**Hand-over after the customer visit**

The customer develops airless metal tyres for small and medium lunar rovers. They want a working four-wheeled, radio-driven demonstrator to run those tyres on dry sand before visitors and research partners. Six a year.

What they need:

- Tyres all metal, 400 mm nominal diameter and at most 115 mm wide, to suit their sand rig. Visitors must see them flex: at least 4 mm under the laden vehicle.
- The body stays below the tyre tops.
- It drives through an 800 mm opening and fits a 1,000 mm long crate. Ground clearance, laden: 120 mm or more.
- Two people lift it: 30 kg at most without payload.
- Payload 4 kg, on a base 300 mm across and 200 mm long. It has 10 mm feet and four M5 screws on a 100 mm square, reaching up to 8 mm down.
- At least 8 cm/s on the level. It must climb, turn and park on a 20° sand slope, and stay parked with the power off.
- Four hours on a charge. Their chargers serve 25.2 V lithium packs through a 5.5 x 2.1 mm plug; charging happens with the body shut.
- 100 km of life. One wheel may stand on a stone with twice its normal load and take no set.
- Fine abrasive dust, down to -10 °C.
- A stop button on the vehicle. It must also stop within 1 s of losing radio.
- One person changes a wheel with common hand tools, without disturbing its drive.

Cost aim: €15,000 each, works cost.

We are a small-batch sheet-metal and machine shop. There is no money for dies or moulds, and one fitter builds the whole vehicle.

# The design

## What the sand asks of each wheel

I budget 22 kg bare, but the pieces add up to about 25 kg. I therefore size for 29 kg laden: 29 × 9.81 / 4 = 71 N a wheel.

- **Level sand:** with a rolling resistance of 0.2, 71 N × 0.2 × 0.201 m = 2.85 N m.
- **Climbing 20°:** slope and rolling resistance need about 151 N. With the centre of mass 200 mm up, each lower wheel takes about a third: 151 × 0.326 × 0.201 m = 9.9 N m.
- **Turning on the spot:** with a sideways friction of 0.62, 71 × 0.62 × 240/310 × 0.201 m + 2.85 = 9.7 N m.
- **Turning on the slope:** about 14 N m, an estimate to be tested.
- **A stone under one wheel:** at worst one diagonal pair carries everything, 142 N a wheel.

## Four drives and no steering gear

| Choice | Taken | Alternative, and why it loses |
|---|---|---|
| Steering | Skid | Steered wheels need more drives. The tyre runs 32 mm from the box; turned 10°, its end swings in 200 × sin 10° = 35 mm and hits. |
| Drive | One gearmotor a wheel | One a side with a chain must give 2 × 9.7 = 19 N m to turn on level sand. A 42 mm gearhead gives 15. |
| Motor place | In the box | The gearmotor is 152.5 mm long and the tyre 101 mm wide. |
| Springing | The tyres alone | Rocker arms add pivots in dust and hide the tyres. |
| Tread | Separate plates on thin bands | A continuous 2 mm aluminium hoop, bent flat on each turn, sees 69,000 × 1/199 = 347 MPa and yields. |

The price of a rigid frame: with 5.5 mm of sink, a stone of about 4 × 5.5 = 22 mm under one wheel unloads two others.

Two drives lie end to end across the box. Each reaches 221.5 mm in from the side's outer face. With 13 mm between them, the box is 456 mm wide. Track is 620 mm and wheelbase 480 mm.

## A tyre that bends without tiring

Each tyre has 48 plates, 48 curved leaf spokes and two bands. The bands are 0.5 x 16 mm hard 301 strip. Flattening costs them 194,000 × 0.25/197.75 = 245 MPa, and the rims of their holes the equal of 270 fully reversed. A weld would soften the strip, so a riveted splice closes each band. The four plates over the splices are 1.5 mm instead of 2, which keeps the tread round.

The spokes are 0.4 mm thick. I estimate 5 to 6 mm of sink, and 320 to 330 MPa fully reversed at the foot, against an endurance of about 500. At 0.5 mm a spoke is 1.25³, about twice, as stiff; the tyre might sink as little as 3 mm.

Each root is a hook round a 3 mm pin, in a slot of the hub. Two side rings shut the pins in, so a spoke needs no screw of its own.

## Torque from motor to sand

The bought gearmotor is 488:1, rated 15 N m continuous and 22.5 peak.

- **Motor:** 15 / (488 × 0.64) = 48 mN m. At 70 mN m/A that is 0.7 A, plus about 0.1 A idle. The driver cuts off at 1 A, about 20 N m at the wheel, which protects the gearhead.
- **Coupling:** 16 N m rated, 32 peak. It takes up misalignment between gearhead and axle.
- **Bearings:** two 6903, 50 mm apart, keep the wheel's load off the gearhead. The wheel's middle lies 23.5 mm beyond the outer one. If the rover turns on the stone, 142 × 0.62 = 88 N also pushes sideways at 200 mm, and the outer bearing takes (142 × 73.5 + 88 × 200) / 50 = 561 N. A 6903 carries about 2.3 kN at rest.
- **Cold:** the inner bearing must slide under its wave washer. The housing's bore is drawn 0.02 mm larger than the bearing, but its G6 fit allows 0.007; the aluminium closes on the steel by 12e-6 × 30 mm × 30 K = 0.011 mm at -10 °C, so a tight one sticks. The bore must go to F6, 0.020 to 0.033 mm.
- **Brake:** parked on 20°, a lower wheel puts 97 N × 0.326 × 0.2 m / 488 = 13 mN m on a brake that holds 100. Springs close it when power goes.

A labyrinth and a PTFE lip seal keep dust out of each axle.

## Making six without dies

A rover takes 192 spokes, so 1,152 a year. A press tool at, say, €15,000 would add €2,500 to each of the first year's rovers. The cost aim therefore sends the spokes to the laser and simple mandrels, and makes the box from screwed sheet.

| Pieces | Material | Process and what it asks |
|---|---|---|
| Spokes | Stainless spring steel 301 | Laser, formed over mandrels, holes reamed |
| Bands, splices | Stainless spring steel 301 | Laser, rolled, holes reamed |
| Tread and splice plates | Aluminium 6061-T6 | Laser, bent, drilled |
| Hub drum, cap, axle housing, motor adapter | Aluminium 6061-T6 | Turned, then milled or drilled; bores that must align share a chucking |
| Side rings | Aluminium 6061-T6 | Laser, then countersunk and counterbored |
| Root pins, bearing spacers | Aluminium 6061-T6 | Cut from rod; turned |
| Axles, nut spacers | Stainless steel 303 | Turned; axle seats ground |
| Box sheets | Aluminium 5052-H32 | Laser and bent, 2 mm inside radius where bent; reliefs beside the end walls' flanges |
| Circuit boards | FR4 | Etched, soldered, varnished |

Gearmotors, bearings, seals, couplings, battery, switches and fasteners are bought.

## Payload, dust and the lid

The middle of the deck is a hatch on eight thumb screws. Four flush blind M5 nuts take the payload; their square straddles the screw row over the rear cross member, so the load passes into the frame. The payload's feet clear the thumb screws, which stand 6.5 mm high. The stop button sits behind the payload.

Joggled rails with foam back both hatch seams, sealant fills the bend reliefs, and a membrane vent lets the box breathe.

## Power, leads and stopping

Level driving takes 4 × 2.85 × 0.506 / 0.64 = 9 W, and the motors' idle current about 7 W more. Four released brakes take 10 W, and I allow 5 W for electronics. The 150 Wh pack gives 150 / 31 = 4.8 hours.

There is one power board, one controller and one driver board for each pair of wheels, front and rear. No lead crosses a turning joint. Leads pass the cross members in grommets, and no two jobs share a plug type and pole count.

The stop button has two contacts, one in the motor relay's coil circuit and one in the soft-start and bridge-enable line. Either kills the motor supply and so closes the brakes. Loss of radio releases the same two lines.

## Building it and changing a wheel

1. Build wheels, axles and drives on the bench. A tapered pin lines up one row of tread holes while the other row is riveted.
2. Set each axle from outside and its drive from inside against the side channel, and clamp both with the same four M5 screws, from inside.
3. Join sides, cross members and floor; fit boards, battery and leads.
4. Close the end walls, seal the reliefs, and fit deck and hatch.
5. Bolt on the wheels and screw on the caps.

To change a wheel, unscrew the cap by hand and undo six M5 screws. The axle and its bearings stay in place.

## Check against the brief

- **All-metal tyre, 400 mm, up to 115 wide:** met; 101 mm wide. Rivet heads add 1 mm to the radius.
- **Flex of 4 mm:** 5 to 6 mm estimated; to be tested.
- **Body below tyre tops:** met; the stop button tops out at 282 mm, the tyres at 402.
- **800 mm opening, 1,000 mm crate:** met; 721 and 882 mm.
- **Clearance 120 mm:** met by calculation; about 133 mm under the floor's screw heads, with the estimated sink.
- **30 kg:** about 25 kg by addition, over my budget but inside the limit; to be weighed.
- **Payload interface:** the 100 mm square and the 10 mm feet fit. The nuts are 8 mm deep, so a screw reaching 8 mm down just bottoms; they must be deeper.
- **8 cm/s:** met; 29°/s gives 10 cm/s.
- **20° slope:** torque suffices for climbing (9.9 of 15 N m) and parking (13 of 100 mN m). Turning there can take the whole continuous rating: the payload sits behind and above the middle, which adds 5 to 7% to the 14 N m when the rear is downhill. Turning and grip are to be tested; if turning needs more than 15 N m for long, the gearhead must be a stronger one.
- **Four hours:** 4.8 estimated on level sand, less with much turning or climbing; to be tested. Four hours need 124 Wh; the pack's maker must state what it gives at -10 °C.
- **25.2 V and charging plug:** the 5.5 x 2.1 mm socket is in the rear wall. The pack is 25.2 V nominal and charges to 7 × 4.2 = 29.4 V; I must ask whether their chargers reach that.
- **100 km:** about 80,000 turns, with stresses estimated below endurance under upright load; the side load of skid turns must be added. To be tested.
- **Double load on a stone:** yield is estimated at three times; to be tested.
- **Dust and cold:** sealed, but I claim no IP number; to be tested, with the wider bearing bore.
- **Stop button:** met. **Stop on radio loss within 1 s:** to be tested.
- **Wheel change:** met with a hex key and a block under the box. If sand jams a cap, two 5 mm bars in its rim free it.
- **€15,000:** not costed; parts and hours must be added up before release.

Still open: the tyres have no bump stop, so the rover is set down, never dropped. The customer has yet to agree to that; otherwise the wheels need a stop.

design.py (build123d, millimetres) builds the pieces and their assembly, and ends with product, the parts list, where each made piece names the folder of its shop programs. Its other words: bodies: what moves as one, the first standing still; joins: how the copies of a body hold; joints: a tree, each at 0 in the pose drawn; couples: gears, screws, belts and cables; rolls: how it runs on the floor; cables: drawn only; order: each copy with the way it comes from, and how far; show: about six seconds of the product at work; along: threaded on before the wire is fixed; carries: the load of its use; yearly: how many are made in a year; spec: the ratings, loads, sizes and flows of such a product; drives: what moves each axis; tools: tool points with their payload. Part 1 of 3:

FILE: design.py
"""Four-wheeled demonstrator for airless metal lunar tyres: skid steering, one gearmotor a wheel."""

import math

from build123d import *


# ---------------------------------------------------------------- skeleton
WHEEL_R = 200
TRACK, WHEELBASE = 620, 480
AXLE_Z = 201  # the wheels stand on their rivet heads
WHEELS = {"front left": (-1, -1, -3), "front right": (1, -1, 5), "rear left": (-1, 1, -1.5), "rear right": (1, 1, -20)}  # side, end, angle
EDGE = 0.5  # lead-in on turned pieces
CLEAR = {3: 3.4, 4: 4.5, 5: 5.5}  # clearance holes
CLINCH = {4: (5.4, 7.9), 5: (6.4, 8.7)}  # shank and body of self-clinching nuts

# ---------------------------------------------------------------- tyre (z along the axle, from the wheel's middle)
SPOKES = 48
PITCH = 360 / SPOKES
TREAD_T, TREAD_W, TREAD_FLAT, TREAD_LIP, TREAD_LIP_ANGLE, TREAD_BEND = 2, 25, 79, 8.5, 30, 5
TREAD_TIP = 24  # the lips narrow, so that neighbours can tilt 10 degrees toward each other
RIVET_Z, RIVET_D, RIVET_HOLE, RIVET_HEAD = 35, 3.2, 3.4, 8
BAND_T, BAND_W, BAND_EDGE = 0.5, 16, 5  # the edge lies outboard of the rivets; the rest of the width lies behind the spokes' feet
BAND_GAP, SPLICE_RIVETS, SPLICE_END = 0.3, 4, 2  # the band's open seam and the splice that bridges it; gap and end in degrees
BAND_R, SPLICE_R = WHEEL_R - TREAD_T - BAND_T, WHEEL_R - TREAD_T  # inside
SPLICE_PLATE_T = TREAD_T - BAND_T  # the plates over the splices are thinner by as much, so that the tread stays round
SPLICED = range((SPOKES - SPLICE_RIVETS) // 2, (SPOKES + SPLICE_RIVETS) // 2)  # their sectors
SPOKE_T, SPOKE_W, FOOT_W = 0.4, 43.6, 80
FOOT_FROM, FOOT_ARC = -3.5, 5.4  # degrees of rim, from the rivet
KNEE, BOW = (3, 47), (70, 80)  # inside radius and angle
FOOT_LAND, SPOKE_LAND = 3, 1  # flats between two bends
EAR_R = 5  # the foot's ears run on round the knee, which stiffens them, and blend into the strip with this radius
ROOT_R, HOOK_R, HOOK_LEG = 6, 1.6, 5  # hooked root
GRIP, RIVET_L = TREAD_T + BAND_T + SPOKE_T, 8

# ---------------------------------------------------------------- hub (z outward, from the wheel's middle)
DRUM_D, DRUM_W = 162, 44
RIM_W, BARREL_D, BARREL_BORE, WEB_T = 6, 106, 101, 4
SLOT_PLAY, SLOT_LEAD = 0.3, 0.6  # round a hook, and the flare of the mouth that it enters by
SLOT_W, SLOT_AT = 2 * (HOOK_R + SPOKE_T) + SLOT_PLAY, -PITCH / 2
PIN_D, PIN_CIRCLE, PIN_VENT = 3, 144, 2
PIN_L, PIN_SEAT_D, PIN_SEAT = 47.6, 3.2, 2.2  # shut in between the two rings
RING_D, RING_T, RING_BORE = 158, 3, BARREL_D + 0.3
HUB_W = DRUM_W + 2 * RING_T
BARREL_IN, BARREL_OUT, RING_LAND = HUB_W / 2 + 1.5, HUB_W / 2 + 6.5, 1  # its ends centre the rings, and the outer one carries the cap
HUB_SCREWS, HUB_CIRCLE, CAP_SCREW_AT = 6, 126, 30
SINK_D = 9  # countersink for ISO 10642 M4
CAP_D, CAP_T = 160, 9
CAP_THREAD, CAP_PITCH, CAP_RELIEF, RELIEF_ROOT = 105, 1.5, 2.5, 103  # M105 x 1.5: the cap screws on from outside
CAP_SKIN, CAP_HOLLOW = 1.5, (112, 136)  # the hollow over the outer ring's screws
CAP_BAYS, CAP_BAY_D, CAP_BAY_ARC = 4, 154, 63  # it widens between four lugs: two for the bar holes, two for the plungers
BAR_HOLE, BAR_HOLE_DEPTH = 5, 9  # in the cap's rim, opposite each other, for two tommy bars 100 long
PLUNGER_D, PLUNGER_L, PLUNGER_COLLAR, PLUNGER_BALL = 4, 5, (4.6, 1), 3  # smooth spring plunger, as GN 614
PLUNGER_SEAT, PLUNGER_HOLE = (5, 1.2), 6  # the collar's counterbore and the hole's depth: 0.6 of the ball's 0.8 of stroke stands proud of the cap
POCKET_R, POCKET_W, POCKET_ARC = 61.5, 11, 10  # through the drum's rims, between the screws
PILOT_D, AXLE_SCREWS, AXLE_CIRCLE, AXLE_DOWEL, AXLE_DOWEL_AT = 25, 6, 50, 4, 30
DOWEL_PLAY = 0.5  # round a spring pin's free end

# ---------------------------------------------------------------- box
BOX_W, BOX_L, FRAME_H = 456, 706, 118
SHEET, BEND_R, SKIN, FLOOR_T = 2, 2, 1.5, 1.2
KNUCKLE = BEND_R + SHEET  # outside radius of a bend
FLOOR_Z, TOP_Z = AXLE_Z - FRAME_H / 2, AXLE_Z + FRAME_H / 2
SIDE_FLANGE, SIDE_L = 76, BOX_L - 2 * SHEET
SIDE_WINDOW, SIDE_WINDOW_R = (36, 144), 8  # in the flanges, between the rows of screws
RELIEF, RELIEF_H, SEALANT_L = 2, KNUCKLE + 1, 8  # beside an end wall's flanges, filled with sealant
FLANGE_SPAN = BOX_W - 2 * SIDE_FLANGE - 2 * RELIEF  # flanges that lie between the side channels
WALL_EAR_H, WALL_FLANGE, WALL_CORNER = 116, 41, 1
WALL_EAR_Y = FLANGE_SPAN / 2 + RELIEF  # where an ear begins
SCREW_ROWS, SCREW_PITCH, WALL_SCREW_Z = (166, 216), 80, 45
END_ROW = 4 * SCREW_PITCH
TOP_ROW = [k * SCREW_PITCH for k in range(-4, 5)]
FLOOR_ROW = TOP_ROW[::2]
EDGE_SCREW_X, THUMB_X, CROSS_ROW = 103, 68, 108
HATCH_W, SEAM, PANEL_CORNER = 166, 0.5, 2
EDGE_BREAK = 0.3  # on the box's cut edges that a hand meets
BRACKET_W, BRACKET_FLANGE, BRACKET_LEG = 65, 42, 21
CROSS_Y, CROSS_FLANGE, CROSS_TAB_H, CROSS_SCREW_Z = 120, 24, 100, 35
CROSS_WINDOWS, WINDOW_H, WINDOW_R = ((50, 84), (176, 60)), 76, 10  # middle and width
GROMMET_X, GROMMET_HOLE, GROMMET_BORE = 120, 22, 16
SEAM_X, RAIL_SCREW_X, RAIL_ROW = (HATCH_W + SEAM) / 2, 115, (16, 84)  # the row of screws, from a rail's middle
BAY = 2 * (CROSS_Y - CROSS_FLANGE)  # three like openings lie between the flanges of end walls and cross members
BAYS = [k * (BAY + CROSS_FLANGE) for k in (-1, 0, 1)]
RAIL_L, RAIL_LIP, RAIL_EDGE, RAIL_DROP, RAIL_ANGLE = BAY - 1, 7, 7, 2, 15  # the lip reaches past the seam, the edge past the screws
GASKET, KNUCKLE_SEAL_W = (8, BAY + 1, 3), 16  # foam under each seam, squeezed by a third
PAYLOAD_Y, PAYLOAD_PITCH, PAYLOAD_THREAD = CROSS_ROW, 100, 8  # four M5 on a square; the payload stands on feet 10 high, clear of the thumb screws
VENT_Y, ANTENNA_Y = -25, -190
VENT_HOLE, ANTENNA_HOLE = 12.2, 6.2
STOP_Y, STOP_HOLE = 290, 16.2  # at the hatch's rear end, clear of the payload
MAIN_SWITCH_X, SWITCH_HOLE, JACK_X, JACK_HOLE = 105, 19.2, 135, 8.2  # in the rear wall
STOP_DEPTH, SWITCH_DEPTH, JACK_DEPTH, ANTENNA_DEPTH = 28, 33, 13, 13  # behind the panel

# ---------------------------------------------------------------- drive (z outward, from the side channel's face)
WHEEL_Z = (TRACK - BOX_W) / 2
BEARING_BORE, BEARING_D, BEARING_W, BEARING_SPLIT = 17, 30, 7, (21.2, 21.7)  # 6903
BEARING_Z = (5, 55)
SEAT_D, SEAT_END = BEARING_BORE + 0.01, BEARING_Z[1] + BEARING_W  # m5
BORE_D = BEARING_D + 0.02  # G6: the inner bearing's outer ring still slides at -20 C
BORE_RELIEF, BORE_RELIEF_Z = BEARING_D + 0.3, (17, 51.5)  # between the seats
WAIST_D, WAIST_Z = 16.8, (BEARING_Z[0] + BEARING_W + 2, BEARING_Z[1] - 2)  # between the seats
WAVE_H, CLIP_T, CLIP_GROOVE, CLIP_GROOVE_W = 1.5, 1.2, 31.4, 1.3  # DIN 472 30 x 1.2
CLIP_Z = (BEARING_Z[0] + BEARING_W + WAVE_H, BEARING_Z[1] - CLIP_T)
GROOVE_Z = [z + CLIP_T - CLIP_GROOVE_W for z in CLIP_Z]
WAVE_BORE, WAVE_D, WAVE_T, WAVES, WAVE_PRESS = 24, 29.5, 0.3, 3, 0.1
SEAL_BORE, SEAL_D, SEAL_W, SEAL_Z, SEAL_PRESS = 22, 32, 5, 65.5, 0.3
LEAD_D, LEAD_L, LEAD_BLEND = SEAL_BORE - 2.5, 5, 5  # a cone of 14 degrees opens the seal, lip first (ISO 6194-1); its small end is the bearing's shoulder, 19 at least
HOUSING_D, HOUSING_L, SHOULDER_BORE, NUT_ROOM, NUT_ROOM_END = 38, 73.5, 24, 37, 4
MOUNT_D, MOUNT_T, MOUNT_CIRCLE = 76, 8, 62
MOUNT_DOWEL, MOUNT_DOWEL_L, MOUNT_DOWEL_DEPTH = 3, 12, 5  # the pin is hollow, so its hole is blind: the flange keeps the box shut
SPIGOT_D, SPIGOT_L, SPIGOT_HOLE = 45, 5.5, 45.3
AXLE_FLANGE_D, AXLE_FLANGE_T, AXLE_BORE, AXLE_BORE_END = 64, 6, 13.5, 14
AXLE_FACE = WHEEL_Z - WEB_T / 2
COLLAR_D, COLLAR_Z = SEAL_D - 0.6, 71  # labyrinth in the housing's mouth
THREAD_START, THREAD_END, THREAD_RELIEF, RELIEF_D = -8, 1, 2, 15.5  # M17 x 1
NUT_D, NUT_W, NUT_CROWN = 28, 8.7, (24, 3)  # GUK 17 x 1
SPACER_D, SPACER_BORE, NUT_SPACER_L, SPACER_NOSE = 20.4, 17.1, 3, 0.5  # the spacers bear on the inner rings only
COUPLING_D, COUPLING_HUB, COUPLING_GAP, SPIDER_W, JAW_BORE, SET_SCREW_Z = 30, 18.5, 13, 10, 15, 5  # jaw coupling, size 14
AXLE_END = THREAD_START - COUPLING_HUB
SHAFT_END = AXLE_END - COUPLING_GAP
STUB_D, SHAFT_D, SHAFT_L, SHAFT_PLAY = 14, 12, 29.5, 0.02
KEYS = {STUB_D: (5, 16, 3, 2.3), SHAFT_D: (4, 20, 2.5, 1.8)}  # DIN 6885: width, length, depth in the shaft and in the hub
AXLE_KEY_Z, SHAFT_KEY_Z = AXLE_END + COUPLING_HUB / 2, SHAFT_END - 11
GEAR_FACE = SHAFT_END - SHAFT_L
ADAPTER_T, ADAPTER_FLANGE_T, ADAPTER_FLOOR, ADAPTER_RECESS = -SHEET - GEAR_FACE, 6, 5, 4
ADAPTER_D, ADAPTER_BORE, ADAPTER_WINDOW = 49, 44, 22  # the windows reach the set screw on the gearhead's shaft
GEAR_D, GEAR_L, GEAR_PILOT, GEAR_CIRCLE, GEAR_RATIO = 42, 84.5, 28, 35, 488  # sizes and ratings of a four-stage GP 42 C
MOTOR_D, MOTOR_L, MOTOR_SHAFT, BRAKE_D, BRAKE_L, ENCODER_D, ENCODER_L = 40, 42, 4, 32, 16, 30, 10
MOTOR_FACE = GEAR_FACE - GEAR_L
MOTOR_LEAD, BRAKE_LEAD, SENSOR_LEAD = (23, -32), (19, -BRAKE_L / 2), (18, -ENCODER_L / 2)  # where they leave: radius, and z from each part's face

# ---------------------------------------------------------------- electrics
BATTERY = (70, 135, 42)
BATTERY_LEAD = (BATTERY[0] / 2 + 2, -54, 32)
PAD, PAD_GAP = (46, 120, 6), 4
STRAP_W, STRAP_FOOT, STRAP_TAB, STRAP_PLAY = 50, 16, (60, 14), 0.5
STRAP_H = BATTERY[2] + PAD_GAP + SHEET
STUDS = [(sx * 15, sy * 82) for sy in (-1, 1) for sx in (-1, 1)]
STANDOFF_D, STANDOFF_L, BOARD_T, BOARD_HOLE, BOARD_INSET, BOARD_CORNER = 4.2, 10, 1.6, 3.2, 6, 3
BOARD_Z = FLOOR_Z - FLOOR_T + STANDOFF_L
BOARD_SIZE = {"Power board": (90, 130), "Controller board": (70, 90), "Driver board": (130, 80)}
BOARDS = [("Power board", 1, (97, 0), 0), ("Controller board", 1, (-92, 0), 0), ("Driver board", 1, (0, -172), 0), ("Driver board", 2, (0, 172), 180)]
SERIES = {"JST VH": (3.96, 2.9, 9.6, 9.7, 16.5), "JST XH": (2.5, 2.4, 5.8, 7, 10), "XT30": (5, 2.6, 5.2, 10.7, 19)}  # pitch, end, depth, height, mated height
AMPERES, PIN_HOLE = {"JST VH": 10, "JST XH": 3, "XT30": 15}, {"JST VH": 1.7, "XT30": 1.8}
VH_PEG, VH_PEG_AT = 1.45, (-1.5, 3.4)  # the hole for a JST VH socket's peg, and its place from pin 1
# No two jobs share a series and a number of poles, and the battery has a series of its own.
CONNECTOR = {"Battery": ("XT30", 2), "Supply": ("JST VH", 2), "Motor": ("JST VH", 3), "Switch": ("JST VH", 4),
             "Brake": ("JST XH", 2), "Charge": ("JST XH", 3), "Bus": ("JST XH", 4), "Stop": ("JST XH", 5), "Sensor": ("JST XH", 8), "Link": ("JST XH", 9)}
SOCKETS = {
    "Power board": {"J1": ("Battery", -26, 54, 0), "J2": ("Switch", 8, 54, 0), "J3": ("Supply", 23, -42, 0), "J4": ("Supply", 33, 20, 90),
                    "J5": ("Stop", -36, -12, 90), "J6": ("Charge", 26, 54, 0), "J7": ("Link", -36, -38, 90)},
    "Controller board": {"J1": ("Link", 27, -18, 90), "J2": ("Bus", -12, -37, 0), "J3": ("Bus", -12, 37, 0)},
    "Driver board": {"J1": ("Supply", 40, 30, 0), "J2": ("Bus", -40, 32, 0), "J3": ("Motor", -57, 0, 90), "J4": ("Motor", 57, 0, 90),
                     "J5": ("Sensor", -34, -32, 0), "J6": ("Sensor", 34, -32, 0), "J8": ("Brake", -57, -20, 90), "J9": ("Brake", 57, -20, 90)},
}
RADIO_AT, RADIO_SOCKET = (-14, 0), (6, 6.5, 3)  # the module on the controller, and its coaxial socket
CLIPS = [(GROMMET_X, y) for y in (200, 245)]
CLIP_BASE, CLIP_WAY = (24, 16, 2), (16, 6)

LOW = (Align.CENTER, Align.CENTER, Align.MIN)
HIGH = (Align.CENTER, Align.CENTER, Align.MAX)


# ---------------------------------------------------------------- helpers
def toward(angle):
    return Vector(math.cos(math.radians(angle)), math.sin(math.radians(angle)))


def on_circle(d, count, first=0):
    return [tuple(toward(first + k * 360 / count) * d / 2)[:2] for k in range(count)]


def walk(at, heading, path, t):
    """Places and headings along a strip's middle. A path holds straights (a length) and bends (inside radius, angle; left is positive)."""
    stations = [(Vector(at), heading)]
    for step in path:
        at, heading = stations[-1]
        if isinstance(step, tuple):
            r, angle = math.copysign(step[0] + t / 2, step[1]), step[1]
            stations.append((at + (toward(heading + 90) - toward(heading + angle + 90)) * r, heading + angle))
        else:
            stations.append((at + toward(heading) * step, heading))
    return stations


def strip(plane, at, heading, path, t):
    """The section of a bent strip."""
    stations = walk(at, heading, path, t)
    with BuildSketch(plane) as section:
        with BuildLine():
            left, right = ([p + toward(h + 90) * side * t / 2 for p, h in stations] for side in (1, -1))
            for side in (left, right):
                for step, a, b, (_, h) in zip(path, side, side[1:], stations):
                    TangentArc(a, b, tangent=toward(h)) if isinstance(step, tuple) else Line(a, b)
            Line(left[0], right[0])
            Line(left[-1], right[-1])
        make_face()
    return section.sketch


def channel_path(height, flange):
    return [flange - KNUCKLE, (BEND_R, -90), height - 2 * KNUCKLE, (BEND_R, -90), flange - KNUCKLE]


def channel(height, flange, plane=Plane.XZ):
    """A C section: the web's outer face at x = 0, the flanges toward -x."""
    return strip(plane, (-flange, (height - SHEET) / 2), 0, channel_path(height, flange), SHEET)


def corners(profile):
    """A turned profile's points (radius, z) from its corners (diameter, z) or (diameter, z, chamfer)."""
    plain, points = [Vector(c[0] / 2, c[1]) for c in profile], []
    for k, (corner, p) in enumerate(zip(profile, plain)):
        beside = (plain[k - 1], plain[(k + 1) % len(plain)])
        points += [p + (q - p).normalized() * corner[2] for q in beside] if len(corner) > 2 else [p]
    return [(p.X, p.Y) for p in points]


def turned(profile):
    with BuildSketch(Plane.XZ) as section:
        with BuildLine():
            Polyline(corners(profile), close=True)
        make_face()
    return section.sketch


def circles(plane, holes):
    """A sketch of holes (x, y, diameter)."""
    with BuildSketch(plane) as sketch:
        for x, y, d in holes:
            with Locations((x, y)):
                Circle(d / 2)
    return sketch.sketch


def hexagon(z, across):
    with BuildSketch(Plane.XY.offset(z)) as sketch:
        RegularPolygon(across / 2, 6, major_radius=False)
    return sketch.sketch


def both(values):
    return [s * v for s in (-1, 1) for v in values]


# ---------------------------------------------------------------- tyre
FOOT_START, FOOT_HEADING = toward(FOOT_FROM) * (BAND_R - SPOKE_T / 2), 90 + FOOT_FROM
BAND_END = (PITCH - BAND_GAP) / 2
EAR_STEPS = 4  # of the spoke's path


def tread_path(t):
    """From a plate's middle to one end. Its outer face is the same at any thickness."""
    return [TREAD_FLAT / 2, (TREAD_BEND + TREAD_T - t, TREAD_LIP_ANGLE), TREAD_LIP]


def spoke_path():
    """Foot, knee and bow; then two straights, as long as they must be for the hook to lie round its pin."""
    outer = [(BAND_R - SPOKE_T, FOOT_ARC), FOOT_LAND, KNEE, SPOKE_LAND, BOW]
    inward = SLOT_AT + 180
    heading = walk(FOOT_START, FOOT_HEADING, outer, SPOKE_T)[-1][1]
    root = (ROOT_R, inward - heading)
    reached = walk(FOOT_START, FOOT_HEADING, [*outer, root], SPOKE_T)[-1][0]
    gap = toward(SLOT_AT) * PIN_CIRCLE / 2 + toward(inward + 90) * (HOOK_R + SPOKE_T / 2) - reached
    a, b = toward(heading), toward(inward)
    return [*outer, gap.cross(b).Z / a.cross(b).Z, root, a.cross(gap).Z / a.cross(b).Z, (HOOK_R, -180), HOOK_LEG]


def make_spoke():
    """Under a quarter of the laden weight, 71 N, a tyre sinks 5 to 6 mm, and each turn works the foot as 320 MPa fully reversed at its blends and 330 at its reamed holes.
    Three times that load, all on one plate, takes those two spots to yield, the bands to three quarters of it and the bow to half."""
    path = spoke_path()
    ear_end, heading = walk(FOOT_START, FOOT_HEADING, path, SPOKE_T)[EAR_STEPS]
    with BuildPart() as spoke:
        extrude(strip(Plane.XY, FOOT_START, FOOT_HEADING, path, SPOKE_T), FOOT_W / 2, both=True)
        with BuildSketch(Plane(ear_end, x_dir=toward(heading), z_dir=toward(heading - 90))):
            with Locations(*((0, z) for z in both([(SPOKE_W + FOOT_W) / 2]))):
                RectangleRounded(WHEEL_R, FOOT_W, EAR_R, align=(Align.MIN, Align.CENTER))
        extrude(amount=WHEEL_R, both=True, mode=Mode.SUBTRACT)
        extrude(circles(Plane.YZ.offset(BAND_R), [(0, z, RIVET_HOLE) for z in both([RIVET_Z])]), -1, mode=Mode.SUBTRACT)
    return spoke.part


def lipped_plate(t):
    lip, heading = walk((-t / 2, 0), 90, tread_path(t), t)[2]
    with BuildPart() as plate:
        extrude(strip(Plane.XZ, (-t / 2, 0), 90, tread_path(t), t), TREAD_W / 2, both=True)
        with BuildSketch(Plane((lip.X, 0, lip.Y)).rotated((0, -heading, 0))):
            Polygon((0, TREAD_W / 2), (TREAD_LIP, TREAD_TIP / 2), (TREAD_LIP, TREAD_W / 2), align=None)
            mirror(about=Plane.XZ)
        extrude(amount=t, both=True, mode=Mode.SUBTRACT)
        extrude(circles(Plane.YZ, [(0, RIVET_Z, RIVET_HOLE)]), -t, mode=Mode.SUBTRACT)
        mirror(about=Plane.XY)
    return plate.part


def make_tread_plate():
    return lipped_plate(TREAD_T)


def make_splice_plate():
    return lipped_plate(SPLICE_PLATE_T)


def rolled_strip(radius, holes, end):
    """A strip with rivet holes on z = 0, evenly to both sides of angle 0, and end degrees beyond the first and the last."""
    first = -(holes - 1) * PITCH / 2
    with BuildPart() as band:
        with BuildSketch(Plane.XZ.rotated((0, 0, first - end))):
            with Locations((radius, BAND_EDGE)):
                Rectangle(BAND_T, BAND_W, align=(Align.MIN, Align.MAX))
        revolve(axis=Axis.Z, revolution_arc=2 * (end - first))
        with PolarLocations(radius, holes, first, holes * PITCH):
            Cylinder(RIVET_HOLE / 2, 2, rotation=(0, 90, 0), mode=Mode.SUBTRACT)
    return band.part


def make_tread_band():
    """Links the plates. A weld would soften the hard strip, so a riveted splice closes it.
    Each turn bends it flat against a plate, 245 MPa. The rim of a hole then swings from +400 to -90 MPa, or 270 fully reversed: it is reamed, and endures about 500."""
    return rolled_strip(BAND_R, SPOKES, BAND_END)


def make_band_splice():
    """Lies between the band and the plates."""
    return rolled_strip(SPLICE_R, SPLICE_RIVETS, SPLICE_END)


def make_root_pin():
    with BuildPart() as pin:
        revolve(turned([(0, 0), (PIN_D, 0, EDGE), (PIN_D, PIN_L, EDGE), (0, PIN_L)]), Axis.Z)
    return pin.part


def make_rivet():
    """A blind rivet as set: dome head, mandrel hole, bulb."""
    r = RIVET_D / 2
    with BuildPart() as rivet:
        with BuildSketch(Plane.XZ):
            with BuildLine():
                Polyline((1, 1), (1, -1), (0, -1), (0, -RIVET_L), (r, EDGE - RIVET_L), (r, -GRIP - 2.2), (2.4, -GRIP - 1.2), (2.4, -GRIP), (r, -GRIP), (r, 0), (RIVET_HEAD / 2, 0))
                RadiusArc((RIVET_HEAD / 2, 0), (1, 1), -8)
            make_face()
        revolve(axis=Axis.Z)
    return rivet.part


# ---------------------------------------------------------------- hub
PIN_HOLES = on_circle(PIN_CIRCLE, SPOKES, SLOT_AT)
RING_HOLES = on_circle(HUB_CIRCLE, HUB_SCREWS)
CAP_HOLES = on_circle(HUB_CIRCLE, HUB_SCREWS, CAP_SCREW_AT)
AXLE_HOLES = on_circle(AXLE_CIRCLE, AXLE_SCREWS)
AXLE_DOWEL_HOLE = on_circle(AXLE_CIRCLE, 1, AXLE_DOWEL_AT)[0]
RIMS = [(BARREL_D, DRUM_W / 2), (DRUM_D, DRUM_W / 2, EDGE), (DRUM_D, DRUM_W / 2 - RIM_W), (BARREL_D, DRUM_W / 2 - RIM_W)]
NOSE_RELIEF = (DRUM_W / 2 + RING_LAND, DRUM_W / 2 + RING_LAND + CAP_RELIEF)
DRUM = [(PILOT_D, WEB_T / 2, EDGE), (BARREL_BORE, WEB_T / 2), (BARREL_BORE, BARREL_OUT, 0.3), (CAP_THREAD, BARREL_OUT, 1), (CAP_THREAD, NOSE_RELIEF[1]),
        (RELIEF_ROOT, NOSE_RELIEF[1]), (RELIEF_ROOT, NOSE_RELIEF[0]), (BARREL_D, NOSE_RELIEF[0]), *RIMS, *((c[0], -c[1], *c[2:]) for c in RIMS[::-1]),
        (BARREL_D, -BARREL_IN, EDGE), (BARREL_BORE, -BARREL_IN, EDGE), (BARREL_BORE, -WEB_T / 2), (PILOT_D, -WEB_T / 2, EDGE)]
SLOT_FLARE = [(DRUM_D / 2 - SLOT_LEAD, SLOT_W / 2), (DRUM_D / 2 + 1, SLOT_W / 2 + SLOT_LEAD + 1)]
POCKETS = [(k + 0.5) * 180 / HUB_SCREWS for k in range(2 * HUB_SCREWS)]
CAP_DEPTH = CAP_T - CAP_SKIN
CAP_BAY_R, CAP_BAY_W = (CAP_BAY_D + CAP_HOLLOW[0]) / 4, (CAP_BAY_D - CAP_HOLLOW[0]) / 2
CAP_BAY_AT = [(k + 0.5) * 360 / CAP_BAYS for k in range(CAP_BAYS)]
PLUNGER_HOLES, BAR_HOLE_AT = on_circle(PIN_CIRCLE, 2), (90, 270)
CAP_THREAD_L, CAP_RELIEF_D = CAP_DEPTH - CAP_RELIEF, CAP_THREAD + 0.4
CAP = [(0, CAP_T), (CAP_D, CAP_T, 1), (CAP_D, 0, 1), (CAP_THREAD, 0), (CAP_THREAD, CAP_THREAD_L), (CAP_RELIEF_D, CAP_THREAD_L), (CAP_RELIEF_D, CAP_DEPTH), (0, CAP_DEPTH)]


def make_hub_drum():
    with BuildPart() as drum:
        revolve(turned(DRUM), Axis.Z)
        with BuildSketch():
            with PolarLocations(DRUM_D / 2, SPOKES, SLOT_AT):
                SlotCenterToCenter(DRUM_D - PIN_CIRCLE, SLOT_W)
            with PolarLocations(0, SPOKES, SLOT_AT):
                Polygon(*((x, -y) for x, y in SLOT_FLARE), *SLOT_FLARE[::-1], align=None)
            with PolarLocations(0, len(POCKETS), POCKETS[0]):
                SlotArc(Edge.make_circle(POCKET_R, start_angle=-POCKET_ARC / 2, end_angle=POCKET_ARC / 2), POCKET_W)
        extrude(amount=DRUM_W / 2, both=True, mode=Mode.SUBTRACT)
        holes = [*((*p, 4) for p in RING_HOLES + CAP_HOLES), *((*p, CLEAR[5]) for p in AXLE_HOLES), (*AXLE_DOWEL_HOLE, AXLE_DOWEL + DOWEL_PLAY)]
        extrude(circles(Plane.XY, holes), DRUM_W / 2, both=True, mode=Mode.SUBTRACT)
    return drum.part


def make_side_ring():
    with BuildPart() as ring:
        with BuildSketch():
            Circle(RING_D / 2)
            Circle(RING_BORE / 2, mode=Mode.SUBTRACT)
        extrude(amount=RING_T)
        extrude(circles(Plane.XY, [*((*p, PIN_VENT) for p in PIN_HOLES), *((*p, CLEAR[4]) for p in CAP_HOLES)]), RING_T, mode=Mode.SUBTRACT)
        extrude(circles(Plane.XY, [(*p, PIN_SEAT_D) for p in PIN_HOLES]), PIN_SEAT, mode=Mode.SUBTRACT)
        with Locations(*((*p, RING_T) for p in RING_HOLES)):
            CounterSinkHole(CLEAR[4] / 2, SINK_D / 2, counter_sink_angle=90)
    return ring.part


def make_hub_cap():
    """It is screwed home by hand, about 5 N m, and comes off the same way to bare the six screws that hold the wheel. If sand has jammed it, 40 N on each of two bars give 12 N m."""
    with BuildPart() as cap:
        revolve(turned(CAP), Axis.Z)
        with BuildSketch():
            Circle(CAP_HOLLOW[1] / 2)
            Circle(CAP_HOLLOW[0] / 2, mode=Mode.SUBTRACT)
            with PolarLocations(0, CAP_BAYS, CAP_BAY_AT[0]):
                SlotArc(Edge.make_circle(CAP_BAY_R, start_angle=-CAP_BAY_ARC / 2, end_angle=CAP_BAY_ARC / 2), CAP_BAY_W)
        extrude(amount=CAP_DEPTH, mode=Mode.SUBTRACT)
        for d, depth in (PLUNGER_SEAT, (PLUNGER_D, PLUNGER_HOLE)):
            extrude(circles(Plane.XY, [(*p, d) for p in PLUNGER_HOLES]), depth, mode=Mode.SUBTRACT)
        with Locations((0, 0, CAP_T / 2)), PolarLocations(CAP_D / 2, len(BAR_HOLE_AT), BAR_HOLE_AT[0]):
            Cylinder(BAR_HOLE / 2, 2 * BAR_HOLE_DEPTH, rotation=(0, 90, 0), mode=Mode.SUBTRACT)
    return cap.part


def make_cap_plunger():
    """Its ball clicks into the outer ring's 48 small holes; two hold 0.6 N m, so a cap can't work loose by more than one. Drawn as it sits, in the cap's frame; the spring isn't drawn"""
    body, (collar, height), seat = PLUNGER_D + 0.04, PLUNGER_COLLAR, PLUNGER_SEAT[1]
    nose = seat - height
    with BuildPart() as plunger:
        revolve(turned([(0, nose), (collar, nose), (collar, seat), (body, seat), (body, nose + PLUNGER_L, 0.3), (0, nose + PLUNGER_L)]), Axis.Z)
        with Locations((0, 0, math.sqrt(PLUNGER_BALL ** 2 - PIN_VENT ** 2) / 2)):
            Sphere(PLUNGER_BALL / 2)
    return plunger.part


# ---------------------------------------------------------------- drive
MOUNT_HOLES = on_circle(MOUNT_CIRCLE, 4, 45)
MOUNT_DOWEL_HOLE = on_circle(MOUNT_CIRCLE, 1, 90)[0]
GEAR_HOLES = on_circle(GEAR_CIRCLE, 4)
AXLE_TIP, AXLE_BACK = AXLE_FACE + WEB_T - 0.5, AXLE_FACE - AXLE_FLANGE_T
AXLE = [(0, AXLE_END), (STUB_D - SHAFT_PLAY, AXLE_END, EDGE), (STUB_D - SHAFT_PLAY, THREAD_START),
        (BEARING_BORE, THREAD_START, 0.8), (BEARING_BORE, THREAD_END), (RELIEF_D, THREAD_END), (RELIEF_D, THREAD_END + THREAD_RELIEF),
        (SEAT_D, THREAD_END + THREAD_RELIEF), (SEAT_D, WAIST_Z[0]), (WAIST_D, WAIST_Z[0]), (WAIST_D, WAIST_Z[1]), (SEAT_D, WAIST_Z[1]), (SEAT_D, SEAT_END),
        (LEAD_D, SEAT_END), (SEAL_BORE, SEAT_END + LEAD_L), (SEAL_BORE, COLLAR_Z), (COLLAR_D, COLLAR_Z, 0.3), (COLLAR_D, AXLE_BACK),
        (AXLE_FLANGE_D, AXLE_BACK, EDGE), (AXLE_FLANGE_D, AXLE_FACE, EDGE), (PILOT_D - 0.02, AXLE_FACE), (PILOT_D - 0.02, AXLE_TIP, EDGE), (AXLE_BORE, AXLE_TIP),
        (AXLE_BORE, AXLE_BORE_END), (0, AXLE_BORE_END)]
BORE_GROOVES = [(CLIP_GROOVE, GROOVE_Z[0], GROOVE_Z[0] + CLIP_GROOVE_W), (BORE_RELIEF, *BORE_RELIEF_Z), (CLIP_GROOVE, GROOVE_Z[1], GROOVE_Z[1] + CLIP_GROOVE_W)]
HOUSING = [(NUT_ROOM, -SPIGOT_L, EDGE), (SPIGOT_D - 0.04, -SPIGOT_L, EDGE), (SPIGOT_D - 0.04, 0), (MOUNT_D, 0, EDGE), (MOUNT_D, MOUNT_T, EDGE), (HOUSING_D + 6, MOUNT_T), (HOUSING_D, MOUNT_T + 3),
           (HOUSING_D, HOUSING_L, EDGE), (SEAL_D, HOUSING_L, 0.8), (SEAL_D, SEAL_Z), (SHOULDER_BORE, SEAL_Z), (SHOULDER_BORE, SEAT_END), (BORE_D, SEAT_END),
           *(corner for d, a, b in BORE_GROOVES[::-1] for corner in ((BORE_D, b), (d, b), (d, a), (BORE_D, a))),
           (BORE_D, NUT_ROOM_END, EDGE), (NUT_ROOM, NUT_ROOM_END)]
SPACER_L = BEARING_Z[1] - BEARING_Z[0] - BEARING_W
SPACER = [(SPACER_BORE, 0, 0.3), (SPACER_D, 0, 0.3), (SPACER_D, SPACER_L, 0.3), (SPACER_BORE, SPACER_L, 0.3)]
NUT_SPACER = [(SPACER_BORE, 0, 0.3), (NUT_D, 0, 0.3), (NUT_D, NUT_SPACER_L - SPACER_NOSE, 0.3), (SPACER_D, NUT_SPACER_L - SPACER_NOSE), (SPACER_D, NUT_SPACER_L), (SPACER_BORE, NUT_SPACER_L, 0.3)]
ADAPTER = [(GEAR_PILOT, 0, 0.3), (ADAPTER_D, 0, EDGE), (ADAPTER_D, ADAPTER_T - ADAPTER_FLANGE_T), (MOUNT_D, ADAPTER_T - ADAPTER_FLANGE_T, EDGE), (MOUNT_D, ADAPTER_T, EDGE),
           (SPIGOT_D, ADAPTER_T, EDGE), (SPIGOT_D, ADAPTER_T - ADAPTER_RECESS), (ADAPTER_BORE, ADAPTER_T - ADAPTER_RECESS), (ADAPTER_BORE, ADAPTER_FLOOR), (GEAR_PILOT, ADAPTER_FLOOR)]
WINDOW_Z = SHAFT_L - COUPLING_HUB + SET_SCREW_Z + 4


def key_outline(d, z):
    """The key of a shaft of diameter d, on the floor of its seat."""
    width, length, depth, _ = KEYS[d]
    with BuildSketch(Plane.YZ.offset(d / 2 - depth)) as outline:
        with Locations((0, z)):
            SlotOverall(length, width, rotation=90)
    return outline.sketch


def make_axle():
    """At the torque limit its key bears with 87 MPa, a third of what the steel yields at."""
    with BuildPart() as axle:
        revolve(turned(AXLE), Axis.Z)
        fillet(edges().filter_by(GeomType.CIRCLE).filter_by_position(Axis.Z, SEAT_END + 1, COLLAR_Z - 1), LEAD_BLEND)
        extrude(key_outline(STUB_D, AXLE_KEY_Z), STUB_D / 2, mode=Mode.SUBTRACT)
        extrude(circles(Plane.XY.offset(AXLE_FACE), [*((*p, 5) for p in AXLE_HOLES), (*AXLE_DOWEL_HOLE, AXLE_DOWEL)]), -AXLE_FLANGE_T, mode=Mode.SUBTRACT)
    return axle.part


def make_axle_housing():
    with BuildPart() as housing:
        revolve(turned(HOUSING), Axis.Z)
        extrude(circles(Plane.XY, [(*p, 5) for p in MOUNT_HOLES]), MOUNT_T, mode=Mode.SUBTRACT)
        extrude(circles(Plane.XY, [(*MOUNT_DOWEL_HOLE, MOUNT_DOWEL)]), MOUNT_DOWEL_DEPTH, mode=Mode.SUBTRACT)
    return housing.part


def make_bearing_spacer():
    with BuildPart() as spacer:
        revolve(turned(SPACER), Axis.Z)
    return spacer.part


def make_nut_spacer():
    """Takes the lock nut's whole face; its nose bears on the inner ring, and the rest stands clear of shield and outer ring."""
    with BuildPart() as spacer:
        revolve(turned(NUT_SPACER), Axis.Z)
    return spacer.part


def make_motor_adapter():
    """A bell round the coupling."""
    with BuildPart() as adapter:
        revolve(turned(ADAPTER), Axis.Z)
        holes = [*((*p, CLEAR[5]) for p in MOUNT_HOLES), (*MOUNT_DOWEL_HOLE, MOUNT_DOWEL + DOWEL_PLAY), *((*p, CLEAR[4]) for p in GEAR_HOLES)]
        extrude(circles(Plane.XY, holes), ADAPTER_T, mode=Mode.SUBTRACT)
        extrude(circles(Plane.YZ, [(0, WINDOW_Z, ADAPTER_WINDOW)]), ADAPTER_D, both=True, mode=Mode.SUBTRACT)
    return adapter.part


def jaws(z, width, count, first):
    """Sectors of an eighth of a turn, round the coupling's core."""
    with BuildPart() as sectors:
        for k in range(count):
            with BuildSketch(Plane.XZ.rotated((0, 0, first + k * 360 / count))):
                with Locations((JAW_BORE / 2, z)):
                    Rectangle((COUPLING_D - JAW_BORE) / 2, width, align=(Align.MIN, Align.MIN))
            revolve(axis=Axis.Z, revolution_arc=45)
    return sectors.part


def make_coupling_hub(bore, first_jaw):
    """The set screw lies opposite the keyway."""
    width, _, _, depth = KEYS[bore]
    with BuildPart() as hub:
        revolve(turned([(bore, 0, 0.3), (COUPLING_D, 0, EDGE), (COUPLING_D, COUPLING_HUB), (bore, COUPLING_HUB)]), Axis.Z)
        Box(bore / 2 + depth, width, COUPLING_HUB, align=(Align.MIN, Align.CENTER, Align.MIN), mode=Mode.SUBTRACT)
        extrude(circles(Plane.YZ, [(0, SET_SCREW_Z, 4)]), -COUPLING_D, mode=Mode.SUBTRACT)
        add(jaws(COUPLING_HUB, (COUPLING_GAP + SPIDER_W) / 2, 2, first_jaw))
    return hub.part


def make_coupling_spider():
    """It takes up 0.17 of offset and one degree between the gearhead's shaft and the axle. The pips keep it off the hubs' faces."""
    with BuildPart() as spider:
        revolve(turned([(10, -SPIDER_W / 2), (JAW_BORE, -SPIDER_W / 2), (JAW_BORE, SPIDER_W / 2), (10, SPIDER_W / 2)]), Axis.Z)
        add(jaws(-SPIDER_W / 2, SPIDER_W, 4, 22.5))
        with PolarLocations(12, 4, 45):
            Cylinder(1.5, COUPLING_GAP)
    return spider.part


def make_ring(bore, outside, width):
    """A bearing's ring."""
    with BuildPart() as ring:
        revolve(turned([(bore, 0, 0.2), (outside, 0, 0.2), (outside, width, 0.2), (bore, width, 0.2)]), Axis.Z)
    return ring.part


def make_wave_washer():
    """Drawn a tenth into the bearing and the circlip, on which it presses."""
    steps, rise = 12, (WAVE_H - WAVE_T) / 2 + WAVE_PRESS
    with BuildPart() as washer:
        for wave in range(WAVES):
            for k in range(steps + 1):
                with BuildSketch(Plane.XZ.rotated((0, 0, (wave + k / steps) * 360 / WAVES))):
                    with Locations(((WAVE_BORE + WAVE_D) / 4, WAVE_H / 2 - rise * math.cos(math.tau * k / steps))):
                        Rectangle((WAVE_D - WAVE_BORE) / 2, WAVE_T)
            loft()
    return washer.part


def make_circlip():
    with BuildPart() as clip:
        with BuildSketch():
            Circle(CLIP_GROOVE / 2)
            with Locations((0.7, 0)):
                Circle(13.3, mode=Mode.SUBTRACT)
            with PolarLocations(13.2, 2, -20, 80):
                Circle(2.2)
                Circle(0.9, mode=Mode.SUBTRACT)
            with Locations((CLIP_GROOVE / 2, 0)):
                Rectangle(10, 5, mode=Mode.SUBTRACT)
        extrude(amount=CLIP_T)
    return clip.part


def make_lip_seal():
    with BuildPart() as seal:
        rim, lip = SEAL_D + SEAL_PRESS, SEAL_BORE - SEAL_PRESS
        revolve(turned([(SEAL_BORE + 3, 0), (rim, 0, EDGE), (rim, SEAL_W), (SEAL_D - 2, SEAL_W), (SEAL_D - 2, 1), (SEAL_BORE + 4, 1), (SEAL_BORE + 1.5, SEAL_W - 0.5),
                        (lip, SEAL_W - 0.5), (lip, SEAL_W - 1.2)]), Axis.Z)
    return seal.part


def make_lock_nut():
    with BuildPart() as nut:
        revolve(turned([(BEARING_BORE, 0), (NUT_CROWN[0], 0, 1), NUT_CROWN, (NUT_D, NUT_CROWN[1], 0.3), (NUT_D, NUT_W, 0.3), (BEARING_BORE, NUT_W)]), Axis.Z)
        with PolarLocations(NUT_D / 2, 4):
            Box(4, 4, 2 * NUT_W, mode=Mode.SUBTRACT)
    return nut.part


def make_key(d):
    with BuildPart() as key:
        extrude(key_outline(d, 0), KEYS[d][0])
    return key.part


# The gearmotor is bought as one unit; its teeth, windings and small bearings aren't drawn
def make_gearhead_case():
    with BuildPart() as case:
        revolve(turned([(SHAFT_D + 0.1, 2), (GEAR_PILOT - 0.02, 2, 0.3), (GEAR_PILOT - 0.02, 0), (GEAR_D, 0, EDGE), (GEAR_D, -GEAR_L, EDGE), (12, -GEAR_L), (12, 4 - GEAR_L),
                        (GEAR_D - 7, 4 - GEAR_L), (GEAR_D - 7, -16), (SHAFT_D + 0.1, -16)]), Axis.Z)
        extrude(circles(Plane.XY, [(*p, 4) for p in GEAR_HOLES]), -10, mode=Mode.SUBTRACT)
    return case.part


def make_gearhead_output():
    """Shaft and planet carriers."""
    with BuildPart() as output:
        stages = [(d, -16.1 - 16 * k - dz) for k in range(4) for d, dz in ((14, 0), (GEAR_D - 8, 0), (GEAR_D - 8, 14), (14, 14))]
        shaft = SHAFT_D - SHAFT_PLAY
        revolve(turned([(0, SHAFT_L), (shaft, SHAFT_L, EDGE), (shaft, stages[0][1]), *stages[1:-1], (9, stages[-1][1]), (9, 14 - GEAR_L), (0, 14 - GEAR_L)]), Axis.Z)
        extrude(key_outline(SHAFT_D, SHAFT_KEY_Z - GEAR_FACE), SHAFT_D / 2, mode=Mode.SUBTRACT)
    return output.part


def lead_boss(at, d):
    """Where a lead leaves its housing."""
    return circles(Plane.YZ.offset(at[0]), [(0, at[1], d)])


def make_motor_stator():
    with BuildPart() as stator:
        revolve(turned([(MOTOR_SHAFT + 0.1, 0), (MOTOR_D, 0, EDGE), (MOTOR_D, -MOTOR_L, 1), (MOTOR_SHAFT + 0.1, -MOTOR_L), (MOTOR_SHAFT + 0.1, 6 - MOTOR_L), (19, 6 - MOTOR_L),
                        (19, -6), (MOTOR_SHAFT + 0.1, -6)]), Axis.Z)
        extrude(lead_boss(MOTOR_LEAD, 8), -5)
    return stator.part


def make_motor_rotor():
    """Magnet, shaft and sun pinion."""
    with BuildPart() as rotor:
        revolve(turned([(0, 13), (8, 13), (8, 5), (MOTOR_SHAFT, 5), (MOTOR_SHAFT, -6.1), (18, -6.1), (18, 6.1 - MOTOR_L), (MOTOR_SHAFT, 6.1 - MOTOR_L),
                        (MOTOR_SHAFT, -MOTOR_L - BRAKE_L - 7), (0, -MOTOR_L - BRAKE_L - 7)]), Axis.Z)
    return rotor.part


def make_brake():
    """Springs clamp the disc whenever the coil is dead; armature and springs aren't drawn"""
    with BuildPart() as brake:
        revolve(turned([(10, 0), (BRAKE_D, 0), (BRAKE_D, -BRAKE_L, EDGE), (10, -BRAKE_L), (10, -4.1), (BRAKE_D - 4, -4.1), (BRAKE_D - 4, -1.9), (10, -1.9)]), Axis.Z)
        extrude(lead_boss(BRAKE_LEAD, 6), -5)
    return brake.part


def make_brake_disc():
    with BuildPart() as disc:
        revolve(turned([(MOTOR_SHAFT, -2), (BRAKE_D - 5, -2), (BRAKE_D - 5, -4), (9, -4), (9, -8), (MOTOR_SHAFT, -8)]), Axis.Z)
    return disc.part


def make_encoder():
    with BuildPart() as encoder:
        revolve(turned([(ENCODER_D - 3, 0), (ENCODER_D, 0), (ENCODER_D, -ENCODER_L, 1), (0, -ENCODER_L), (0, 2 - ENCODER_L), (ENCODER_D - 3, 2 - ENCODER_L)]), Axis.Z)
        extrude(lead_boss(SENSOR_LEAD, 7), -4)
    return encoder.part


def make_code_wheel():
    with BuildPart() as disc:
        revolve(turned([(MOTOR_SHAFT, -2), (8, -2), (8, -6), (24, -6), (24, -7), (MOTOR_SHAFT, -7)]), Axis.Z)
    return disc.part


# ---------------------------------------------------------------- box (bent pieces: web at x = 0, length along y)
NUT4, NUT5 = CLINCH[4][0], CLINCH[5][0]
BRACKET_TOP = FRAME_H / 2 - SHEET
BRACKET_PATH = [BRACKET_FLANGE - KNUCKLE, (BEND_R, -90), BRACKET_LEG - KNUCKLE]
CROSS_L = BOX_W - 2 * SHEET
# Holes of the top and the bottom flange. A side channel's end screws pass through it to the corner brackets.
SIDE_FLANGE_HOLES = [[(x - BOX_W / 2, y, CLEAR[4] if abs(y) == END_ROW else NUT4) for x in SCREW_ROWS for y in row] for row in (TOP_ROW, FLOOR_ROW)]
WALL_FLANGE_HOLES, CROSS_FLANGE_HOLES = ([[(x, y, NUT4) for y in both(row)] for row in ([EDGE_SCREW_X, THUMB_X], [EDGE_SCREW_X])] for x in (END_ROW - BOX_L / 2, CROSS_ROW - CROSS_Y))
SIDE_WEB_HOLES = [*((y + u, v, d) for y in both([WHEELBASE / 2]) for u, v, d in [(0, 0, SPIGOT_HOLE), *((*p, CLEAR[5]) for p in MOUNT_HOLES), (*MOUNT_DOWEL_HOLE, MOUNT_DOWEL + DOWEL_PLAY)]),
                  *((y, z, CLEAR[4]) for y in both([CROSS_ROW]) for z in both([CROSS_SCREW_Z]))]
WALL_HOLES = [(y, z, CLEAR[5]) for y in both(SCREW_ROWS) for z in both([WALL_SCREW_Z])]
REAR_WALL_HOLES = [*WALL_HOLES, (-MAIN_SWITCH_X, 0, SWITCH_HOLE), (-JACK_X, 0, JACK_HOLE)]
BRACKET_ROWS = both([(SCREW_ROWS[1] - SCREW_ROWS[0]) / 2])
BRACKET_WEB_HOLES = [(y, WALL_SCREW_Z, NUT5) for y in BRACKET_ROWS]
BRACKET_FLANGE_HOLES = [(END_ROW - SIDE_L / 2, y, NUT4) for y in BRACKET_ROWS]
CROSS_TAB_HOLES = [(CROSS_ROW - CROSS_Y, z, NUT4) for z in both([CROSS_SCREW_Z])]
GROMMET_HOLES = [(y, 0, GROMMET_HOLE) for y in both([GROMMET_X])]
SIDE_WINDOW_X = (sum(SCREW_ROWS) - BOX_W) / 2


def side_windows(plane, across):
    """The windows of one flange, in a row along x."""
    with BuildSketch(plane) as windows:
        with Locations((0, across)), GridLocations(2 * SCREW_PITCH, 0, len(FLOOR_ROW) - 1, 1):
            RectangleRounded(*SIDE_WINDOW[::-1], SIDE_WINDOW_R)
    return windows.sketch


def make_side_channel():
    with BuildPart() as side:
        extrude(channel(FRAME_H, SIDE_FLANGE), SIDE_L / 2, both=True)
        extrude(circles(Plane.YZ, SIDE_WEB_HOLES), -SHEET, mode=Mode.SUBTRACT)
        extrude(side_windows(Plane.YX, SIDE_WINDOW_X), FRAME_H, both=True, mode=Mode.SUBTRACT)
        for flange, way in zip(SIDE_FLANGE_HOLES, (1, -1)):
            extrude(circles(Plane.XY, flange), way * FRAME_H, mode=Mode.SUBTRACT)
    return side.part


def wall_face(plane):
    """An end wall's flat face: full height at the ears, relieved beside the flanges."""
    with BuildSketch(plane) as face:
        RectangleRounded(BOX_W, WALL_EAR_H, WALL_CORNER)
        Rectangle(2 * WALL_EAR_Y, FRAME_H, mode=Mode.SUBTRACT)
        Rectangle(2 * WALL_EAR_Y, FRAME_H - 2 * RELIEF_H)
    return face.sketch


def end_wall(holes):
    with BuildPart() as wall:
        extrude(channel(FRAME_H, WALL_FLANGE), FLANGE_SPAN / 2, both=True)
        extrude(wall_face(Plane.YZ), -SHEET)
        chamfer([e for e in edges().group_by(Axis.X)[-1] if abs(e.center().Y) > WALL_EAR_Y + RELIEF], EDGE_BREAK)
        extrude(circles(Plane.YZ, holes), -SHEET, mode=Mode.SUBTRACT)
        for flange, way in zip(WALL_FLANGE_HOLES, (1, -1)):
            extrude(circles(Plane.XY, flange), way * FRAME_H, mode=Mode.SUBTRACT)
    return wall.part


def make_front_wall():
    return end_wall(WALL_HOLES)


def make_rear_wall():
    return end_wall(REAR_WALL_HOLES)

def make_corner_bracket():
    """One under each end of a side channel's flanges: the play of the wall screws takes up the channel's bending tolerance."""
    with BuildPart() as bracket:
        extrude(strip(Plane.XZ, (-BRACKET_FLANGE, BRACKET_TOP - SHEET / 2), 0, BRACKET_PATH, SHEET), BRACKET_W / 2, both=True)
        extrude(circles(Plane.YZ, BRACKET_WEB_HOLES), -SHEET, mode=Mode.SUBTRACT)
        extrude(circles(Plane.XY, BRACKET_FLANGE_HOLES), FRAME_H, mode=Mode.SUBTRACT)
    return bracket.part


def cross_windows(plane):
    with BuildSketch(plane) as windows:
        for middle, width in CROSS_WINDOWS:
            with GridLocations(2 * middle, 0, 2, 1):
                RectangleRounded(width, WINDOW_H, WINDOW_R)
    return windows.sketch


def make_cross_member():
    with BuildPart() as member:
        extrude(channel(FRAME_H, CROSS_FLANGE), FLANGE_SPAN / 2, both=True)
        extrude(channel(CROSS_L, CROSS_FLANGE, Plane.XY), CROSS_TAB_H / 2, both=True)
        extrude(cross_windows(Plane.YZ), -SHEET, mode=Mode.SUBTRACT)
        extrude(circles(Plane.YZ, GROMMET_HOLES), -SHEET, mode=Mode.SUBTRACT)
        extrude(circles(Plane.XZ, CROSS_TAB_HOLES), CROSS_L, both=True, mode=Mode.SUBTRACT)
        for flange, way in zip(CROSS_FLANGE_HOLES, (1, -1)):
            extrude(circles(Plane.XY, flange), way * FRAME_H, mode=Mode.SUBTRACT)
    return member.part


def board_holes(name):
    return [(x, y) for x in both([BOARD_SIZE[name][0] / 2 - BOARD_INSET]) for y in both([BOARD_SIZE[name][1] / 2 - BOARD_INSET])]


INNER_ROWS = both([CROSS_ROW, END_ROW])
TOP_SCREWS = [*((x, y) for x in SCREW_ROWS for y in TOP_ROW), *((EDGE_SCREW_X, y) for y in INNER_ROWS)]  # of one top plate
# All rails are alike: each end rail takes a third screw in the one of its middle holes that lies toward the battery.
RAIL_SCREWS = [[bay + y for y in both(RAIL_ROW[1:]) + ([-math.copysign(RAIL_ROW[0], bay)] if bay else [])] for bay in BAYS]
PAYLOAD_NUTS = [(x, PAYLOAD_Y + y) for x in both([PAYLOAD_PITCH / 2]) for y in both([PAYLOAD_PITCH / 2])]
FLOOR_SCREWS = [*((x, y) for x in both(SCREW_ROWS) for y in FLOOR_ROW), *((x, y) for x in both([EDGE_SCREW_X]) for y in INNER_ROWS)]
THUMB_SCREWS = [(x, y) for x in both([THUMB_X]) for y in INNER_ROWS]
STANDOFFS = [(at[0] + x, at[1] + y) for name, _, at, _ in BOARDS for x, y in board_holes(name)]
TOP_W = (BOX_W - HATCH_W) / 2 - SEAM
TOP_X = (BOX_W - TOP_W) / 2
FLOOR_HOLES = [*((*p, CLEAR[4]) for p in FLOOR_SCREWS), *((*p, STANDOFF_D) for p in STANDOFFS), *((*p, 4) for p in STUDS)]
TOP_HOLES = [(x - TOP_X, y, CLEAR[4]) for x, y in [*TOP_SCREWS, *((RAIL_SCREW_X, y) for row in RAIL_SCREWS for y in row)]]
HATCH_HOLES = [*((*p, CLEAR[4]) for p in THUMB_SCREWS), *((*p, NUT5) for p in PAYLOAD_NUTS), (0, STOP_Y, STOP_HOLE), (0, VENT_Y, VENT_HOLE), (0, ANTENNA_Y, ANTENNA_HOLE)]


def panel(width, holes, t=SKIN):
    with BuildPart() as sheet:
        with BuildSketch():
            RectangleRounded(width, BOX_L, PANEL_CORNER)
        extrude(amount=t)
        chamfer(edges().filter_by(Plane.XY), EDGE_BREAK)
        extrude(circles(Plane.XY, holes), t, mode=Mode.SUBTRACT)
    return sheet.part


def make_floor():
    return panel(BOX_W, FLOOR_HOLES, FLOOR_T)


def make_top_plate():
    return panel(TOP_W, TOP_HOLES)


def make_hatch():
    return panel(HATCH_W, HATCH_HOLES)


def rail_path():
    """From the lip under the hatch, up a joggle, to the leg under the top plate."""
    turn, middle = math.radians(RAIL_ANGLE), BEND_R + SKIN / 2
    ramp = (RAIL_DROP - 2 * middle * (1 - math.cos(turn))) / math.sin(turn)
    joggle = [2 * RAIL_LIP - 1, (BEND_R, RAIL_ANGLE), ramp, (BEND_R, -RAIL_ANGLE)]
    return [*joggle, RAIL_SCREW_X + RAIL_EDGE - SEAM_X - walk((-RAIL_LIP, 0), 0, joggle, SKIN)[-1][0].X]


RAIL_HOLES = [(RAIL_SCREW_X - SEAM_X, y, NUT4) for y in both(RAIL_ROW)]


def make_seam_rail():
    """Backs the seam between a top plate and the hatch, and carries its gasket. The seam lies at x = 0, the lids on z = 0."""
    with BuildPart() as rail:
        extrude(strip(Plane.XZ, (-RAIL_LIP, -RAIL_DROP - SKIN / 2), 0, rail_path(), SKIN), RAIL_L / 2, both=True)
        extrude(circles(Plane.XY, RAIL_HOLES), -SKIN, mode=Mode.SUBTRACT)
    return rail.part


def make_seam_gasket():
    """Drawn free: a millimetre into both lids, and half of one into the flange at each end."""
    with BuildPart() as gasket:
        Box(*GASKET, align=LOW)
    return gasket.part


def make_corner_seal():
    """Fills a bend relief, flush with the wall."""
    with BuildPart() as bead:
        Box(SEALANT_L, RELIEF, RELIEF_H, align=(Align.MAX, Align.CENTER, Align.CENTER))
    return bead.part


def make_knuckle_seal():
    """Squares off a cross member's bend where a gasket ends on it."""
    with BuildPart() as bead:
        with BuildSketch(Plane.XZ):
            Rectangle(KNUCKLE, KNUCKLE, align=(Align.MAX, Align.MAX))
            with Locations((-KNUCKLE, -KNUCKLE)):
                Circle(KNUCKLE, mode=Mode.SUBTRACT)
        extrude(amount=KNUCKLE_SEAL_W / 2, both=True)
    return bead.part


STRAP_PATH = [BATTERY[1] / 2 + STRAP_PLAY - BEND_R, (BEND_R, -90), STRAP_H - 2 * KNUCKLE, (BEND_R, 90), STRAP_FOOT]  # from the middle to one foot
STRAP_TAB_PATH = [BATTERY[0] / 2 + STRAP_PLAY - BEND_R, (BEND_R, -90), STRAP_TAB[1]]


def make_battery_strap():
    with BuildPart() as strap:
        extrude(strip(Plane.YZ, (0, STRAP_H - SHEET / 2), 0, STRAP_PATH, SHEET), STRAP_W / 2, both=True)
        mirror(about=Plane.XZ)
        extrude(strip(Plane.XZ, (0, STRAP_H - SHEET / 2), 0, STRAP_TAB_PATH, SHEET), STRAP_TAB[0] / 2, both=True)
        mirror(about=Plane.YZ)
        extrude(circles(Plane.XY, [(*p, CLEAR[4]) for p in STUDS]), SHEET, mode=Mode.SUBTRACT)
    return strap.part


# ---------------------------------------------------------------- electrics
def board(name):
    with BuildPart() as bare:
        with BuildSketch():
            RectangleRounded(*BOARD_SIZE[name], BOARD_CORNER)
            for kind, x, y, angle in SOCKETS[name].values():
                series, poles = CONNECTOR[kind]
                pitch = SERIES[series][0]
                with Locations(Location((x, y), angle)):
                    if series in PIN_HOLE:
                        with GridLocations(pitch, 0, poles, 1):
                            Circle(PIN_HOLE[series] / 2, mode=Mode.SUBTRACT)
                    if series == "JST VH":
                        with Locations((VH_PEG_AT[0] - pitch * (poles - 1) / 2, VH_PEG_AT[1])):
                            Circle(VH_PEG / 2, mode=Mode.SUBTRACT)
        extrude(amount=BOARD_T)
        extrude(circles(Plane.XY, [(*p, BOARD_HOLE) for p in board_holes(name)]), BOARD_T, mode=Mode.SUBTRACT)
    return bare.part


def make_power_board():
    return board("Power board")


def make_controller_board():
    return board("Controller board")


def make_driver_board():
    return board("Driver board")


def plug_section(kind):
    """A plug's outline, with the rib that keys it."""
    series, poles = CONNECTOR[kind]
    pitch, end, depth, *_ = SERIES[series]
    with BuildSketch(Plane.XY.offset(2)) as section:
        Rectangle((poles - 1) * pitch + 2 * end - 1.6, depth - 1.6)
        with Locations((0, depth / 2 - 0.8)):
            Rectangle(2, 1.6)
    return section.sketch


def make_socket(kind):
    series, poles = CONNECTOR[kind]
    pitch, end, depth, height, _ = SERIES[series]
    with BuildPart() as socket:
        Box((poles - 1) * pitch + 2 * end, depth, height, align=LOW)
        extrude(plug_section(kind), height, mode=Mode.SUBTRACT)
    return socket.part


def make_plug(kind):
    with BuildPart() as plug:
        extrude(plug_section(kind), SERIES[CONNECTOR[kind][0]][4] - 2)
    return plug.part


def make_battery():
    with BuildPart() as pack:
        Box(*BATTERY, align=LOW)
        fillet(edges(), 5)
        extrude(circles(Plane.YZ.offset(BATTERY_LEAD[0]), [(*BATTERY_LEAD[1:], 8)]), -3)
    return pack.part


def make_battery_pad():
    with BuildPart() as pad:
        Box(*PAD, align=HIGH)
    return pad.part


def make_stop_button():
    """A mushroom head that latches, and is turned to release"""
    with BuildPart() as button:
        revolve(turned([(0, 20), (29, 20, 3), (29, 12, EDGE), (15, 12), (15, 5), (21, 5, 1), (21, 0), (16, 0), (16, -10), (14.5, -10), (14.5, -STOP_DEPTH), (0, -STOP_DEPTH)]), Axis.Z)
    return button.part
